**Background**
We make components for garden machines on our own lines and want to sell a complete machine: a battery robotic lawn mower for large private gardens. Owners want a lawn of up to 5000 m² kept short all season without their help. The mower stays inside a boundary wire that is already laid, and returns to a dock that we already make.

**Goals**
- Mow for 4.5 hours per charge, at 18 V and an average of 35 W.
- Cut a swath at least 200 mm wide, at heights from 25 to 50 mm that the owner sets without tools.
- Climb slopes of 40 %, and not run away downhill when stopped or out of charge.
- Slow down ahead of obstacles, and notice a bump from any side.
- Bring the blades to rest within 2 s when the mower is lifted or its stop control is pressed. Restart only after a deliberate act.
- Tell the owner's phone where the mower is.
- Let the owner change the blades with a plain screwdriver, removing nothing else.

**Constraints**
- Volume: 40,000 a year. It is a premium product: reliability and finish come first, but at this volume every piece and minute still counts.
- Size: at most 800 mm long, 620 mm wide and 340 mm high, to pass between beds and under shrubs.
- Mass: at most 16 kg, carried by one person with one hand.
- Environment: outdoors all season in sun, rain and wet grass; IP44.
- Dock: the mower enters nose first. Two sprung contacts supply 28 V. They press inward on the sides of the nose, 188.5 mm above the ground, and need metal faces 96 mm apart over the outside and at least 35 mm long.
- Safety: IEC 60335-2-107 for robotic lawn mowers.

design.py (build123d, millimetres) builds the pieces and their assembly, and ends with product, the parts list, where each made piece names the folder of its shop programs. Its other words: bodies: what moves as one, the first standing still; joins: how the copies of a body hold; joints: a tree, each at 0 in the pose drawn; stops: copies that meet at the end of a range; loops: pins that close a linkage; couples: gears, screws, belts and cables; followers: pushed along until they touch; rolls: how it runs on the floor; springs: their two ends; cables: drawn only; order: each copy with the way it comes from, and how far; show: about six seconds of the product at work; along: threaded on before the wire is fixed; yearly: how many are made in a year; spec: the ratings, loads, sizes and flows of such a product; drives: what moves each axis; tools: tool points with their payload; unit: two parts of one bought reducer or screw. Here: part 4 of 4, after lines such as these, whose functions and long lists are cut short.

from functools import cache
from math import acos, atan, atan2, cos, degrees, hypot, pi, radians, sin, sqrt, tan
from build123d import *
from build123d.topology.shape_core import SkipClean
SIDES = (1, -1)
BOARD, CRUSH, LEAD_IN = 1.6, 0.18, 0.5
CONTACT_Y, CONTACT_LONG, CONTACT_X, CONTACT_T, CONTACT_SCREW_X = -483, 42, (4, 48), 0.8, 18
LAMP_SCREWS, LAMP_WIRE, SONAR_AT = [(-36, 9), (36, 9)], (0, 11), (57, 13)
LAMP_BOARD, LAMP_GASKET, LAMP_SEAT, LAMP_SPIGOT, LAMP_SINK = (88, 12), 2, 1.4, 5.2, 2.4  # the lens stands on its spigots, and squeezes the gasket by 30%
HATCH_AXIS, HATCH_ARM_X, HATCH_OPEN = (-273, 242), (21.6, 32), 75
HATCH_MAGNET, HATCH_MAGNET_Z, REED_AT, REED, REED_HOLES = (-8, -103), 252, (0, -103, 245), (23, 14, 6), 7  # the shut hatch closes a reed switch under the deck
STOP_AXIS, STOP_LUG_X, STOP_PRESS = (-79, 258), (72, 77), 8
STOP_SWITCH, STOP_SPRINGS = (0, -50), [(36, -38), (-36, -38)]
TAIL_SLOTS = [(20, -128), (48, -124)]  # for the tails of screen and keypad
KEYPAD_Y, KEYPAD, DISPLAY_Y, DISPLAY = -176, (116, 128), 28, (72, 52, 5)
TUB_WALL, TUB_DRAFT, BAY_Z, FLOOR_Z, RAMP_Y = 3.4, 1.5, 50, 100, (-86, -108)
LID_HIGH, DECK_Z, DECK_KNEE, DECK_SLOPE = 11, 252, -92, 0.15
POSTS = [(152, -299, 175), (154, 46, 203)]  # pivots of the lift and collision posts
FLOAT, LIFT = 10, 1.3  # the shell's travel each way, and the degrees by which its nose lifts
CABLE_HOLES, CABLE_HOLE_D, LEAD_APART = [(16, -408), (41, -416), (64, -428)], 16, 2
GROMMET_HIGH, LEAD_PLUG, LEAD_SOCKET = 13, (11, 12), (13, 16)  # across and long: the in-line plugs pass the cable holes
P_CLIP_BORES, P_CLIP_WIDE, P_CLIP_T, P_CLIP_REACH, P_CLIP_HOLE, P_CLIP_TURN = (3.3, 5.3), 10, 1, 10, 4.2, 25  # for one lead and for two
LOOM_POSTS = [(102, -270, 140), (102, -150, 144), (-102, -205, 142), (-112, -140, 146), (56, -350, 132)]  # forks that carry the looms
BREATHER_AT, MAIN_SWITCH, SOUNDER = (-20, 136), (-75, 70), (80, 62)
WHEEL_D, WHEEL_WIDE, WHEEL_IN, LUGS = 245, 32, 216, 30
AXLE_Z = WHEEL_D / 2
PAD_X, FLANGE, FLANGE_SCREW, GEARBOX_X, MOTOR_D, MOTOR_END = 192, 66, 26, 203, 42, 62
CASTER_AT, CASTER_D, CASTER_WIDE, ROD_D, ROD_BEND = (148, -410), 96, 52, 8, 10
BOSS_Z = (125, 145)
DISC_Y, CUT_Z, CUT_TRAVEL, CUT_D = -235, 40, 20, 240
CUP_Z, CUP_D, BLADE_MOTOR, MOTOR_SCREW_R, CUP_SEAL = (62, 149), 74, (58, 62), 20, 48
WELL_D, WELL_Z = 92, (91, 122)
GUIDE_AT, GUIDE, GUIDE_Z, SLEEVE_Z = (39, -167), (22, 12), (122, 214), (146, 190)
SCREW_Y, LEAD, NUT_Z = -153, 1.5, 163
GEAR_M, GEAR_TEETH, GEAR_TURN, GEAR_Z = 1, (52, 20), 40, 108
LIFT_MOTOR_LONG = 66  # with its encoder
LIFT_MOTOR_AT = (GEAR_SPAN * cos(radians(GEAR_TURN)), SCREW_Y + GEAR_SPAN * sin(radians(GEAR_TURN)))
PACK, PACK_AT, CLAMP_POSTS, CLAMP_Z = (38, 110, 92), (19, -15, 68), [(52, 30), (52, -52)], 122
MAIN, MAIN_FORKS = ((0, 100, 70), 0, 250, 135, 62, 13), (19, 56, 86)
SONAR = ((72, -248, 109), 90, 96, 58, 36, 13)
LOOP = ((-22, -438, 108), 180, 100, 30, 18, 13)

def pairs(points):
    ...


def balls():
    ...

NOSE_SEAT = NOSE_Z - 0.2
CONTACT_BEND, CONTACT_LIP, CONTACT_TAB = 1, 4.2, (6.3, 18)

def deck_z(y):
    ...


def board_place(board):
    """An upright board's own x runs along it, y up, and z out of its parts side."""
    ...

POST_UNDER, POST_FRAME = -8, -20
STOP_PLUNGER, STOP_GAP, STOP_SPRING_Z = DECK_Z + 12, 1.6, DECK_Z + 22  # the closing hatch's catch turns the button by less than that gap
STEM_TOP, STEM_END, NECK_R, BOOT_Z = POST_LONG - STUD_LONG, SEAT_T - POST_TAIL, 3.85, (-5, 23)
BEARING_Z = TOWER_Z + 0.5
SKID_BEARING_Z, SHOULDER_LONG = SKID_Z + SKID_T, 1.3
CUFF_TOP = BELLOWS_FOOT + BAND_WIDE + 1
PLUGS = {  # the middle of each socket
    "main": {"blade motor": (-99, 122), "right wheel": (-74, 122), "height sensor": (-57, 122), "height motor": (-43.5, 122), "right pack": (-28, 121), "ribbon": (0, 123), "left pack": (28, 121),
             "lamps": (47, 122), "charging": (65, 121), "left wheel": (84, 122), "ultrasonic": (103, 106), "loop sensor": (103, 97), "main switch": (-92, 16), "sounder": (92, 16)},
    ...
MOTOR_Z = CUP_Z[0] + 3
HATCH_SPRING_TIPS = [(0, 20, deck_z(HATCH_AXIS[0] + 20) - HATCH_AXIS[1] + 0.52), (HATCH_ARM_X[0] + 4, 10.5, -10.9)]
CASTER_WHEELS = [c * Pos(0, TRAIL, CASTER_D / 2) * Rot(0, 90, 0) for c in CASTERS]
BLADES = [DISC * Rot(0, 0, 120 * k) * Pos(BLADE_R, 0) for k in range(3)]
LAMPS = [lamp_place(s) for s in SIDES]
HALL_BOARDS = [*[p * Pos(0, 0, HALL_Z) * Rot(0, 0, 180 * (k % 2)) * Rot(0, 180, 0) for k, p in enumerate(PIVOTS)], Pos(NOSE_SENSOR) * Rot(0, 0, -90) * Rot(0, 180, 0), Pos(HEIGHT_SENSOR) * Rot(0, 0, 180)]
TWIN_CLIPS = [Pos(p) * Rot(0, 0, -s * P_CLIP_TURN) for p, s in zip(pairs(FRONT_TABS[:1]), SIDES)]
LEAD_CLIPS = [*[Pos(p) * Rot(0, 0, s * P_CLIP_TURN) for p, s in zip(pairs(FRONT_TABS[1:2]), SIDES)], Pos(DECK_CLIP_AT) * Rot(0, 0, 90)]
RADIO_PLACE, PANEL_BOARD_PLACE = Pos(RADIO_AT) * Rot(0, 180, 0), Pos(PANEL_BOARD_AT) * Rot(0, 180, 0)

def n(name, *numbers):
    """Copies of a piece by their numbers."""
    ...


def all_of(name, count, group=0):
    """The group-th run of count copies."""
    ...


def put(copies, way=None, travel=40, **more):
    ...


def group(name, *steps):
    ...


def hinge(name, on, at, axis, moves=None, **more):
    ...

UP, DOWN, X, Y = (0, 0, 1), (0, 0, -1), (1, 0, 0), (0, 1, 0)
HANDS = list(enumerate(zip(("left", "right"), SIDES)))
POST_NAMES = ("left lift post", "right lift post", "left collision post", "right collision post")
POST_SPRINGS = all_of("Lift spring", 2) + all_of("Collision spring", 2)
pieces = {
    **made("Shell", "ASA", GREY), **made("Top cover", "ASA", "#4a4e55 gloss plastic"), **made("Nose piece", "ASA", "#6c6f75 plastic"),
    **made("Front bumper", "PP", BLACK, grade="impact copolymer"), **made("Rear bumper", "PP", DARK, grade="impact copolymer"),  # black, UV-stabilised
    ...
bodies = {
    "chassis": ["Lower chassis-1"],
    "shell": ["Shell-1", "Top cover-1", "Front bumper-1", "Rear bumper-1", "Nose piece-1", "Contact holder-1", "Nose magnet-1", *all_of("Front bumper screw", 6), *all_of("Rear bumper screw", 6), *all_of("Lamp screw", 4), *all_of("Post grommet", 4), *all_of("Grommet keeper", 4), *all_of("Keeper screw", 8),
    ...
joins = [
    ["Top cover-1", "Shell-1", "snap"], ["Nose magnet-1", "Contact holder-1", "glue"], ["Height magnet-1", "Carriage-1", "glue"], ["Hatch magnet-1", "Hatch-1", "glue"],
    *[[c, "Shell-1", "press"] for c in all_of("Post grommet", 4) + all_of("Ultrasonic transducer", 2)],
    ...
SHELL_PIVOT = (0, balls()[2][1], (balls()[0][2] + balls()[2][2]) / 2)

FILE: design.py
joints = [
    *[hinge(f"{hand} wheel", "chassis", (s * WHEEL_IN, 0, AXLE_Z), X) for _, (hand, s) in HANDS],
    *[hinge(f"{hand} caster", "chassis", (s * CASTER_AT[0], CASTER_AT[1], BOSS_Z[0]), UP) for _, (hand, s) in HANDS],
    *[hinge(f"{hand} caster wheel", f"{hand} caster", CASTER_WHEELS[k].position, X) for k, (hand, _) in HANDS],
    {"name": "cutting height", "type": "slide", "on": "chassis", "moves": "carriage", "at": [0, GUIDE_AT[1], NUT_Z], "axis": list(UP), "range": [-CUT_TRAVEL, CUT_TRAVEL]},
    hinge("lead screw", "chassis", (0, SCREW_Y, BEARING_Z), UP), hinge("pinion", "chassis", (*LIFT_MOTOR_AT, GUIDE_Z[0]), UP),
    hinge("blade disc", "carriage", (0, DISC_Y, MOTOR_Z), UP), hinge("skid plate", "blade disc", (0, DISC_Y, SKID_BEARING_Z + 4), UP),
    *[hinge(f"blade {k + 1}", "blade disc", (p.position.X, p.position.Y, CUT_Z), UP) for k, p in enumerate(BLADES)],
    # The shell floats as far sideways as it does lengthways, and each post tilts every way in its ball seat
    {"name": "shell", "type": "turn-slide", "on": "chassis", "moves": "shell", "at": list(SHELL_PIVOT), "axis": list(Y), "about": [-1, 0, 0], "range": {"slide": [-FLOAT, FLOAT], "turn": [0, LIFT]}},
    *[{"name": name, "type": "turn-slide", "on": "chassis", "moves": name, "at": list(p), "axis": list(UP), "about": list(X)} for name, p in zip(POST_NAMES, pairs(POSTS))],
    hinge("stop button", "chassis", (0, *STOP_AXIS), (-1, 0, 0), range=[0, STOP_PRESS]),
    {"name": "stop plunger", "type": "slide", "on": "chassis", "moves": "stop plunger", "at": [*STOP_SWITCH, DECK_Z], "axis": list(DOWN), "range": [0, 3.2]},
    hinge("hatch", "chassis", (0, *HATCH_AXIS), X, range=[0, HATCH_OPEN], after={"stop button": STOP_PRESS}, holds_by=["Hatch-1", "Stop button-1"]),
]

def caster_steps(k):
    wheel, out = f"caster wheel {k}", (-1, 0, 0)
    return [
        put(n("Caster inner ring", 2 * k + 1) + n("Caster outer ring", 2 * k + 1), DOWN), put(n("Caster spacer", k + 1), UP), put(n("Caster inner ring", 2 * k + 2) + n("Caster outer ring", 2 * k + 2), UP),
        group(wheel, put(n("Caster hub", k + 1)), put(n("Axle inner ring", 2 * k + 2) + n("Axle outer ring", 2 * k + 2), X, 60), put(n("Axle spacer", k + 1), out, 50),
              put(n("Axle inner ring", 2 * k + 1) + n("Axle outer ring", 2 * k + 1), out), put(n("Caster tyre", k + 1), out, 60)),
        group(f"caster {k}", put(n("Caster rod", k + 1)), put(n("Caster pin", k + 1), out), put(n("Caster shim", 2 * k + 1), UP), put(n("Axle retainer", 2 * k + 1), out, 70), put(n("Axle shim", 2 * k + 1), out, 70),
              put("@" + wheel, out, 70), put(n("Axle shim", 2 * k + 2), out), put(n("Axle retainer", 2 * k + 2), out), put(n("Caster lid", k + 1), out), put(all_of("Caster screw", 3, k), out)),
        put(f"@caster {k}", DOWN, 70), put(n("Caster shim", 2 * k + 2), UP), put(n("Spindle retainer", k + 1), UP)]


def drive_steps(k, s):
    out, inward = (s, 0, 0), (-s, 0, 0)
    return [
        group(f"drive {k}", put(n("Motor housing", k + 1)), put(n("Motor O-ring", k + 1) + n("Gearbox O-ring", k + 1), inward),
              put(n("Wheel gearmotor", k + 1) + n("Wheel shaft", k + 1), inward, 80), put(all_of("Gearbox washer", 4, k), out), put(all_of("Gearbox screw", 4, k), out)),
        put(f"@drive {k}", out, 160), put(all_of("Flange screw", 4, k), out)]


def wheel_steps(k, s):
    out = (s, 0, 0)
    return [
        put(n("Drive disc", k + 1), out), group(f"wheel {k}", put(n("Wheel", k + 1)), put(n("Tread", k + 1), out)), put(f"@wheel {k}", out, 50),
        *[put(n(part, k + 1), out) for part in ("Wheel washer", "Wheel nut", "Wheel cover")], put(all_of("Cover screw", 3, k), out), put(n("Hub cap", k + 1), out)]


order = [
    put("Lower chassis-1"), *caster_steps(0), *caster_steps(1), *drive_steps(0, 1), *drive_steps(1, -1),
    group("carriage", put("Carriage-1"), put("Blade motor O-ring-1", UP, 140), put(["Blade motor-1", "Blade shaft-1"], UP, 140), put(all_of("Blade motor screw", 3), DOWN), put("Height magnet-1", DOWN),
          put(["Lead screw-1", "Lead nut-1"], DOWN, 90), put(all_of("Nut screw", 2), DOWN)),
    group("height unit", put("Tower-1"), put(["Lead screw inner ring-1", "Lead screw outer ring-1"], UP), put(["Height gearmotor-1", "Height shaft-1"], UP), put(all_of("Height motor screw", 2), DOWN),
          put(all_of("Guide", 2), UP), put(all_of("Guide screw", 2), DOWN), put("@carriage", UP, 160), put("Screw gear-1", DOWN), put("Gear retainer-1", DOWN), put("Pinion-1", DOWN), put("Pinion retainer-1", DOWN), put("Tower cap-1", UP), put(all_of("Cap screw", 3), UP)),
    put("@height unit", UP, 170), put(all_of("Tower screw", 4), UP), put("Hall board-6", UP, 20), put(n("Hall screw", 11, 12), UP, 20),
    put("Bellows-1", DOWN, 80), put(["Upper bellows band-1", "Lower bellows band-1"], in_place="tied"),
    put("Main switch gasket-1", DOWN), put("Main switch-1", DOWN), put("Sounder-1", UP), put("Breather membrane-1", Y), put("Breather cap-1", Y),
    put(["Main board-1", "Ultrasonic board-1", "Loop sensor board-1"], UP, 120), put(all_of("Board clip", 6), UP, 90), put(all_of("Clip screw", 6), UP),
    put("Battery pack-1", UP, 120), put("Battery pack-2", UP, 120), group("clamp", put("Battery clamp-1"), put("Pack pad-1", DOWN, 50)), put("@clamp", UP, 70), put(all_of("Clamp screw", 4), UP),
    group("upper chassis", put("Upper chassis-1"), put(all_of("Post stem", 4), UP, 50), put(all_of("Post boot", 4), UP), put(all_of("Boot band", 4), in_place="tied"), put(all_of("Ball stud", 4), UP), put(all_of("Buffer", 4), UP),
          put(POST_SPRINGS, DOWN), put(all_of("Spring seat", 4), DOWN), put(all_of("Post magnet", 4), DOWN), put(all_of("Post screw", 4), DOWN), put(all_of("Sensor frame", 4), DOWN), put(all_of("Frame screw", 8), DOWN),
          put(all_of("Hall board", 5), DOWN), put(all_of("Hall screw", 10), DOWN), put("Stop switch O-ring-1", UP), put(["Stop switch-1", "Stop plunger-1"], UP), put("Stop switch nut-1", DOWN),
          put("Hatch switch-1", DOWN, 90), put(all_of("Hatch switch screw", 2), DOWN), put(["Radio board-1", "Display board-1"], DOWN, 80), put(all_of("Board screw", 8), DOWN), put("Lead clip-3", DOWN, 80), put("Lead clip screw-1", DOWN),
          put("Display-1", UP), put("Keypad-1", UP), put("Hatch spring-1", UP), group("hatch", put("Hatch-1"), put("Hatch magnet-1", DOWN)), put("@hatch", UP, 60),
          put("Hatch pin-1", X, 100), put(all_of("Panel O-ring", 3), UP), put("Console panel-1", UP), put(all_of("Panel screw", 3), DOWN),
          put(all_of("Stop spring", 2), UP), put("Stop button-1", UP, 50), put("Stop pin-1", X), put("Stop pin-2", (-1, 0, 0))),
    put("Seal cord-1", UP, 90), put("@upper chassis", UP, 110), put(all_of("Rim screw", 14), UP),
    group("blade disc", put("Blade disc-1"), put(all_of("Blade insert", 3), DOWN), put("Disc hub-1", UP), put(all_of("Disc screw", 3), DOWN), put(all_of("Blade", 3), DOWN), put(all_of("Blade screw", 3), DOWN)),
    put("@blade disc", DOWN), group("skid bearing", put("Bearing housing-1"), put(["Skid inner ring-1", "Skid outer ring-1"], DOWN)), put("@skid bearing", DOWN),
    *[put(c, DOWN) for c in ("Shaft washer-1", "Shaft screw-1", "Skid plate-1", "Bearing cover-1")], put(all_of("Skid screw", 3), DOWN),
    *wheel_steps(0, 1), *wheel_steps(1, -1),
    group("shell", put("Shell-1"), put(all_of("Post grommet", 4), DOWN), put(all_of("Grommet keeper", 4), DOWN), put(all_of("Keeper screw", 8), DOWN), put(all_of("Charging plate", 2), UP), put("Nose piece-1", UP, 90),
          group("holder", put("Contact holder-1"), put("Nose magnet-1", UP)), put("@holder", DOWN), put(all_of("Nose screw", 2), DOWN),
          put(all_of("Lamp gasket", 2), UP), put(all_of("Lamp board", 2), UP), put(all_of("Lamp lens", 2), UP), put(all_of("Lamp screw", 4), UP), put(all_of("Ultrasonic transducer", 2), UP),
          put("Front bumper-1", DOWN, 80), put(all_of("Lead clip", 2) + all_of("Twin lead clip", 2), DOWN), put(all_of("Front bumper screw", 6), DOWN), put("Rear bumper-1", DOWN, 190), put(all_of("Rear bumper screw", 6), DOWN)),
    put("@shell", UP, 260), put("Top cover-1", UP, 150),
    # Each socket hangs out of its hole on the loom's slack, takes the shell's plug, and goes back in ahead of the grommet
    *[step for k in (1, 2, 3) for step in (group(f"lead {k}", put(n("Cable grommet", k)), put(n("Lead plug", k) + n("Lead socket", k), UP)), put(f"@lead {k}", DOWN, 45))],
]


def cable(d, finish, *points):
    """Through points (x, y, z) on the chassis, or (body, x, y, z). The second and the last but one only aim its ends."""
    first, last = (Vector(*b[-3:]) - Vector(*a[-3:]) for a, b in (points[:2], points[-2:]))
    points = [points[0], *points[2:-2], points[-1]]
    bodies, spots = [p[0] if len(p) == 4 else "chassis" for p in points], [Vector(*p[-3:]) for p in points]
    legs = [(b - a).normalized() for a, b in zip(spots, spots[1:])]
    ways = [way.normalized() for way in (first, *[a + b for a, b in zip(legs, legs[1:])], last)]
    return {"d": d, "finish": finish, "through": [[body, [round(v, 1) for v in spot], [round(v, 2) for v in way]] for body, spot, way in zip(bodies, spots, ways)]}


BOARD_PLACES = {"main": board_place(MAIN), "sonar": board_place(SONAR), "loop": board_place(LOOP), "radio": RADIO_PLACE, "display": PANEL_BOARD_PLACE}


def plug(board, name, high, pin=0.0, row=0.0):
    """The last two points of a cable that ends in a socket of that height; a single lead ends off its middle."""
    return [tuple((BOARD_PLACES[board] * Pos(*PLUGS[board][name]) * Pos(pin, row, BOARD + z)).position) for z in (high + 1, high)]


def hall_lead(k):
    return [tuple((HALL_BOARDS[k] * Pos(x, 0, BOARD + 1.5)).position) for x in (8.5, 15)]


def on_shell(*points):
    return [("shell", *p) for p in points]


def down_from(place, x, y, top=0):
    return on_shell(*[(place * Pos(x, y, top - z)).position for z in (0, 1)])


def in_forks(numbers, dx, dz):
    return [(x + dx, y + dy, z + dz) for x, y, z in (LOOM_POSTS[k] for k in numbers) for dy in (-5, 5)]


def in_clip(place, bore, way, dz=0.0):
    return [tuple((place * Pos(way * x * P_CLIP_WIDE, P_CLIP_REACH, dz - bore / 2 - P_CLIP_T)).position) for x in (-1.8, -0.5, 0.5, 1.8)]


def along_bumper(k, dz):
    """Inward through a twin clip, one lead over the other."""
    return on_shell(*in_clip(TWIN_CLIPS[k], P_CLIP_BORES[1], -SIDES[k], dz))


def to_lead_plug(hole, dx):
    x, y = CABLE_HOLES[hole]
    return [(x + dx, y - 20, FLOOR_Z - 26), *[(x + dx, y, FLOOR_Z + z) for z in (-8, 2, GROMMET_HIGH - 5, GROMMET_HIGH - 4)]]


def from_lead_socket(hole, dx):
    x, y = CABLE_HOLES[hole]
    return [(x + dx, y, FLOOR_Z + GROMMET_HIGH + 4 + LEAD_SOCKET[1] + z) for z in (0, 1)]


def film_tail(name):
    """The first two points of a tail that lies flat in its socket, at the display board's front edge."""
    x, y = PLUGS["display"][name]
    return [tuple((PANEL_BOARD_PLACE * Pos(x, y - out, BOARD + 1)).position) for out in (3, 4)]


def reed_lead(dy):
    x, y, z = REED_AT
    return [(x - REED[0] / 2 - out, y + dy, z - REED[2] / 2) for out in (0, 1)]


def stop_lead(dx):
    return [(STOP_SWITCH[0] + dx, STOP_SWITCH[1], DECK_Z - z) for z in (26, 18)]


def front_loom(dx, dz):
    return [*in_forks((4, 0, 1), dx, dz), (100 + dx, -70, 160 + dz)]


# Rails. VBAT: two packs, 18 V, 13.5 A at the peak, each behind a 15 A fuse.
# Charging: the dock's 28 V comes through both plates, a 10 A fuse and a blocking transistor to a BQ24610 step-down charger, 7 A and then 21.0 V. It runs from the dock alone, so it wakes flat packs.
# VSW: behind the main switch; lamps 0.07 A behind a 0.3 A resettable fuse, sounder 0.02 A, and the 5 V converter (3 A), which feeds the small boards and their regulators.
# VMOT: all four motors and the coils of the wheel brakes. It is live only while the stop loop (stop switch, hatch switch and the main board's tilt sensor in series, 3.3 V) is closed and the controller asks for it. The stop button lets the hatch spring open,
# so the loop stays open until START is pressed and the hatch is shut again.
# Brakes: without that signal the bridges shut down and a relay on each brushless motor shorts its windings. The disc stands in 1.6 s. The wheel brakes shut as their coils lose VMOT; shorted windings alone would let the mower creep at 6 cm/s on a 45% slope.
# Wheel motors (4 A peak) and blade motor (5 A peak): an MP6536 bridge each (5.5 A), phases and Hall sensors in one 8-core loom, which has two more cores for a wheel's brake. Packs: 4-core looms with the thermistor.
# Height motor: DRV8871, limited to 0.24 A, in one 6-core loom with its encoder.
# Height Hall board and rear loop coils: main controller. Lift, collision and nose Hall boards, keypad, screen and radio board: display board, which the ribbon ties to the main board, as it does the stop loop.
# Each loom has a core for every pin of its plug, the ribbon 20; it is drawn as one strand, without its plug
# Transducers: ultrasonic board. That board and the loop sensor board: serial lines to the main board.
# The shell's six leads end in three plugs; the looms behind their sockets have a loop of slack, so that the shell is unplugged from below with the chassis shut.
MICRO, MINI, PH, GH, IDC = 10, 13, 6, 4, 9  # heights of the sockets
SHEATH, RIBBON, YELLOW, RED, BLUE = "black plastic", "#d8d8d4 plastic", "#d9c92a plastic", "#b3261e plastic", "#2a56b8 plastic"
CHARGE_LEADS = list(zip(SIDES, ("#6b3d1e plastic", BLUE)))
cables = [
    *[cable(4.5, RED, (s * PACK_AT[0], PACK_AT[1] + PACK[1] / 2, 146), (s * PACK_AT[0], 46, 146), (s * 24, 63, 168), *plug("main", f"{hand} pack", MINI)) for _, (hand, s) in HANDS],
    *[cable(4.5, BLUE, (s * (MOTOR_END + 6), MOTOR_D / 2 - 1, AXLE_Z), (s * (MOTOR_END + 6), 28, AXLE_Z), (s * 76, 58, 158), *plug("main", f"{hand} wheel", MICRO)) for _, (hand, s) in HANDS],
    cable(4.5, BLUE, *[("carriage", -20, DISC_Y, MOTOR_Z + BLADE_MOTOR[1] + z) for z in (0, 30)], ("carriage", -24, -238, 176), (-54, -250, 196), (-86, -252, 172), *in_forks((2, 3), -1, -1.5), (-109, -60, 160), (-102, 40, 180), *plug("main", "blade motor", MICRO)),
    cable(4, SHEATH, *[(LIFT_MOTOR_AT[0], LIFT_MOTOR_AT[1] + y, GUIDE_Z[0] + LIFT_MOTOR_LONG - 5) for y in (12.5, 14)], (16, -88, 183), (-30, -54, 182), (-44, 40, 184), *plug("main", "height motor", MICRO)),
    cable(3.2, YELLOW, *hall_lead(5), (-100, -156, 144), *in_forks((3,), 2.6, 2.2), (-102, -60, 164), (-66, 40, 182), *plug("main", "height sensor", PH)),
    *[cable(2.8, finish, *on_shell(*[(s * (CONTACT_X[0] + CONTACT_T / 2), CONTACT_Y, NOSE_SEAT - z) for z in (CONTACT_TAB[1] - CONTACT_T, 30)]), (10 + s * 3, -486, 110), *to_lead_plug(0, s * LEAD_APART)) for s, finish in CHARGE_LEADS],
    *[cable(2.8, finish, *from_lead_socket(0, s * LEAD_APART), (16 + s * 2, -394, 146), (8 + s * 2, -376, 128), (26 + s * 2, -384 + s * 2, 112), (50 + s * 2, -380, 122), *front_loom(s * 1.4 - 1, -2.6), (72 + s * 1.5, 40, 186), *plug("main", "charging", MINI, 0, s * 2.7))
      for s, finish in CHARGE_LEADS],
    *[cable(2.6, SHEATH, *down_from(LAMPS[k], *LAMP_WIRE, LAMP_SEAT), *on_shell((s * 130, -496, 112)), *along_bumper(k, 1.3), *way, *to_lead_plug(1, s * LEAD_APART))
      for (k, (_, s)), way in zip(HANDS, ([*on_shell((32, -497, 82)), (31, -468, 77)], [(4, -490, 79)]))],
    *[cable(2.6, SHEATH, *from_lead_socket(1, s * LEAD_APART), (38 + s * 2, -403, 148), (26 + s * 2, -384, 146), (40 + s * 2, -372 - s * 2, 138), *front_loom(s * 1.4 - 1.4, 0.3), (58 + s * 1.4, 40, 190), *plug("main", "lamps", MICRO, s * 1.5)) for s in SIDES],
    *[cable(2.6, SHEATH, *down_from(LAMPS[k], s * SONAR_AT[0], SONAR_AT[1], -5), *on_shell(*in_clip(LEAD_CLIPS[k], P_CLIP_BORES[0], -s)), *along_bumper(k, -1.3), *way, *to_lead_plug(2, s * LEAD_APART))
      for (k, (_, s)), way in zip(HANDS, (on_shell((35, -496, 79), (44, -474, 76)), [(16, -494, 75)]))],
    *[cable(2.6, SHEATH, *from_lead_socket(2, s * LEAD_APART), (66 + s * 2, -414, 146), (70 + s * 2, -388, 112), (74 + s * 1.4, -350, 142), (98 + s * 4, -290, 152), *plug("sonar", hand, PH)) for _, (hand, s) in HANDS],
    cable(3.2, RIBBON, *plug("sonar", "main", PH)[::-1], (98, -206, 152), *in_forks((1,), 2.9, 1), (106, -70, 160), (104, 40, 170), *plug("main", "ultrasonic", PH)),
    cable(3.2, RIBBON, *plug("loop", "main", PH)[::-1], (29, -415, 124), (50, -390, 128), *front_loom(2.9, -1), (106, 40, 162), *plug("main", "loop sensor", PH)),
    cable(1, RIBBON, *plug("display", "ribbon", IDC)[::-1], (0, -55, 194), (0, 40, 188), *plug("main", "ribbon", IDC)),
    cable(3.6, RIBBON, *plug("display", "radio", GH)[::-1], (16, -46, 204), *plug("radio", "panel", GH)),
    cable(0.9, RED, *plug("display", "stop", GH, -0.7)[::-1], (-12, -64, 210), *stop_lead(3)),
    cable(0.9, RED, *reed_lead(1.2), (-19, -92, 240), (-13, -64, 230), (-9, -55, 221), *stop_lead(-3)),
    cable(0.9, RED, *reed_lead(-1.2), (-25, -94, 240), (-28, -68, 231), (-28, -64, 218), (-28, -74, 211), *plug("display", "stop", GH, 0.7)),
    *[cable(3.2, YELLOW, *hall_lead(k), (s * 106, -294, 135), (s * 81, -280, 166), (s * 70, -220, 202), (s * 60, -124, 206), *plug("display", f"{hand} lift post", GH)) for k, (hand, s) in HANDS],
    *[cable(3.2, YELLOW, *hall_lead(k + 2), (s * 116, 30, 166), (s * 96, -20, 192), (s * 58, -78, 206), *plug("display", f"{hand} collision post", GH)) for k, (hand, s) in HANDS],
    cable(3.2, YELLOW, *hall_lead(4), (-8, -384, 149), (-50, -310, 188), (-76, -220, 213), *in_clip(LEAD_CLIPS[2], P_CLIP_BORES[0], 1), (-70, -134, 213), (-40, -114, 206), *plug("display", "nose", GH)),
    *[cable(0.3, "#b87333 plastic", *film_tail(name), ((x - PLUGS["display"][name][0]) / 2, y + 2, 228), (x, y, deck_z(y) - 11), (x, y, deck_z(y) - deep - 1), (x, y, deck_z(y) - deep))
      for name, (x, y), deep in zip(("screen", "keypad"), TAIL_SLOTS, (DISPLAY[2], 0))],
    *[cable(1.2, SHEATH, *[(MAIN_SWITCH[0] + s * 3.5, MAIN_SWITCH[1], BAY_Z + z) for z in (16, 23)], (-86 + s * 2, 77, 84), *plug("main", "main switch", PH, s)) for s in SIDES],
    *[cable(1.2, RED, *[(SOUNDER[0] + 8 + s * 3, SOUNDER[1], BAY_Z + TUB_WALL + z) for z in (12, 18)], (90 + s * 2, 73, 84), *plug("main", "sounder", PH, s)) for s in SIDES],
]

product = {
    "name": "Robotic lawn mower", "yearly": 40000, "pieces": pieces, "bodies": bodies, "joins": joins, "joints": joints, "order": order, "cables": cables,
    "loops": [{"between": [name, "shell"], "type": "ball", "at": list(ball), "axis": list(X)} for name, ball in zip(POST_NAMES, balls())],
    "stops": [{"joint": "cutting height", "at": -CUT_TRAVEL, "between": ["Carriage-1", "Tower-1"]}, {"joint": "cutting height", "at": CUT_TRAVEL, "between": ["Carriage-1", "Tower cap-1"]},
              {"joint": "stop button", "at": STOP_PRESS, "between": ["Stop button-1", "Upper chassis-1"]}, {"joint": "hatch", "at": HATCH_OPEN, "between": ["Hatch-1", "Upper chassis-1"]},
              *[{"joint": "shell.slide", "at": s * FLOAT, "between": ["Shell-1", "Buffer-3"]} for s in SIDES]],
    "couples": [{"follows": "lead screw", "drive": "cutting height", "ratio": -360 / LEAD, "between": ["Lead screw-1", "Lead nut-1"], "unit": True},
                {"follows": "pinion", "drive": "lead screw", "ratio": -GEAR_TEETH[0] / GEAR_TEETH[1], "between": ["Pinion-1", "Screw gear-1"]}],
    "followers": [{"joint": "stop plunger", "between": ["Stop plunger-1", "Stop button-1"], "toward": -1}],
    "springs": [*[{"copy": POST_SPRINGS[k], "from": ["chassis", [x, y, z + POST_UNDER]], "to": [POST_NAMES[k], [x, y, z + STEM_END]]} for k, (x, y, z) in enumerate(pairs(POSTS))],
                *[{"copy": f"Stop spring-{k + 1}", "from": ["chassis", [x, y, DECK_Z]], "to": ["stop button", [x, y, STOP_SPRING_Z]]} for k, (x, y) in enumerate(STOP_SPRINGS)],
                *[{"copy": f"Post boot-{k + 1}", "from": ["chassis", [x, y, z + BOOT_Z[0]]], "to": [POST_NAMES[k], [x, y, z + BOOT_Z[1]]]} for k, (x, y, z) in enumerate(pairs(POSTS))],
                {"copy": "Bellows-1", "from": ["chassis", [0, DISC_Y, WELL_Z[0]]], "to": ["carriage", [0, DISC_Y, CUFF_TOP]]},
                {"copy": "Hatch spring-1", **{end: [body, [x, HATCH_AXIS[0] + y, HATCH_AXIS[1] + z]] for end, body, (x, y, z) in zip(("from", "to"), ("chassis", "hatch"), HATCH_SPRING_TIPS)}}],
    "rolls": {"along": [0, -1, 0], "wheels": [*[[f"{hand} wheel", f"Tread-{k + 1}"] for k, (hand, _) in HANDS], *[[f"{hand} caster wheel", f"Caster tyre-{k + 1}"] for k, (hand, _) in HANDS]]},
    "drives": [*[{"joint": f"{hand} wheel", "by": [f"Wheel gearmotor-{k + 1}", f"Wheel shaft-{k + 1}"], "rated": 5, "peak": 9, "speed": 300} for k, (hand, _) in HANDS],
               {"joint": "blade disc", "by": ["Blade motor-1", "Blade shaft-1"], "rated": 0.15, "peak": 0.33, "speed": 13800},
               {"joint": "cutting height", "by": ["Height gearmotor-1", "Height shaft-1"], "rated": 100, "peak": 250, "speed": 2.9}],
    "tools": [{"on": "Blade disc-1", "at": [0, DISC_Y, CUT_Z], "payload_kg": 0}],
    "show": [{"light": True, "seconds": 0.3}, {"move": {"cutting height": -CUT_TRAVEL, "blade disc": -720}, "seconds": 1}, {"move": {"roll": 600, "blade disc": -3240}, "seconds": 1.8, "steady": True},
             {"move": {"shell.slide": FLOAT, "shell.turn": 0, "blade disc": -3600}, "seconds": 0.3}, {"move": {"shell.slide": 0, "shell.turn": 0, "roll": 350, "left caster": 180, "right caster": -180, "blade disc": -5040}, "seconds": 1.1},
             {"move": {"stop button": STOP_PRESS, "cutting height": CUT_TRAVEL, "blade disc": -5400}, "seconds": 0.8}, {"move": {"hatch": HATCH_OPEN}, "seconds": 0.7}],
    "spec": {"size": [560, 720, 310], "grams": 14100, "volts": 18, "watts": 35, "ip": 44, "run_hours": 4.5},
}
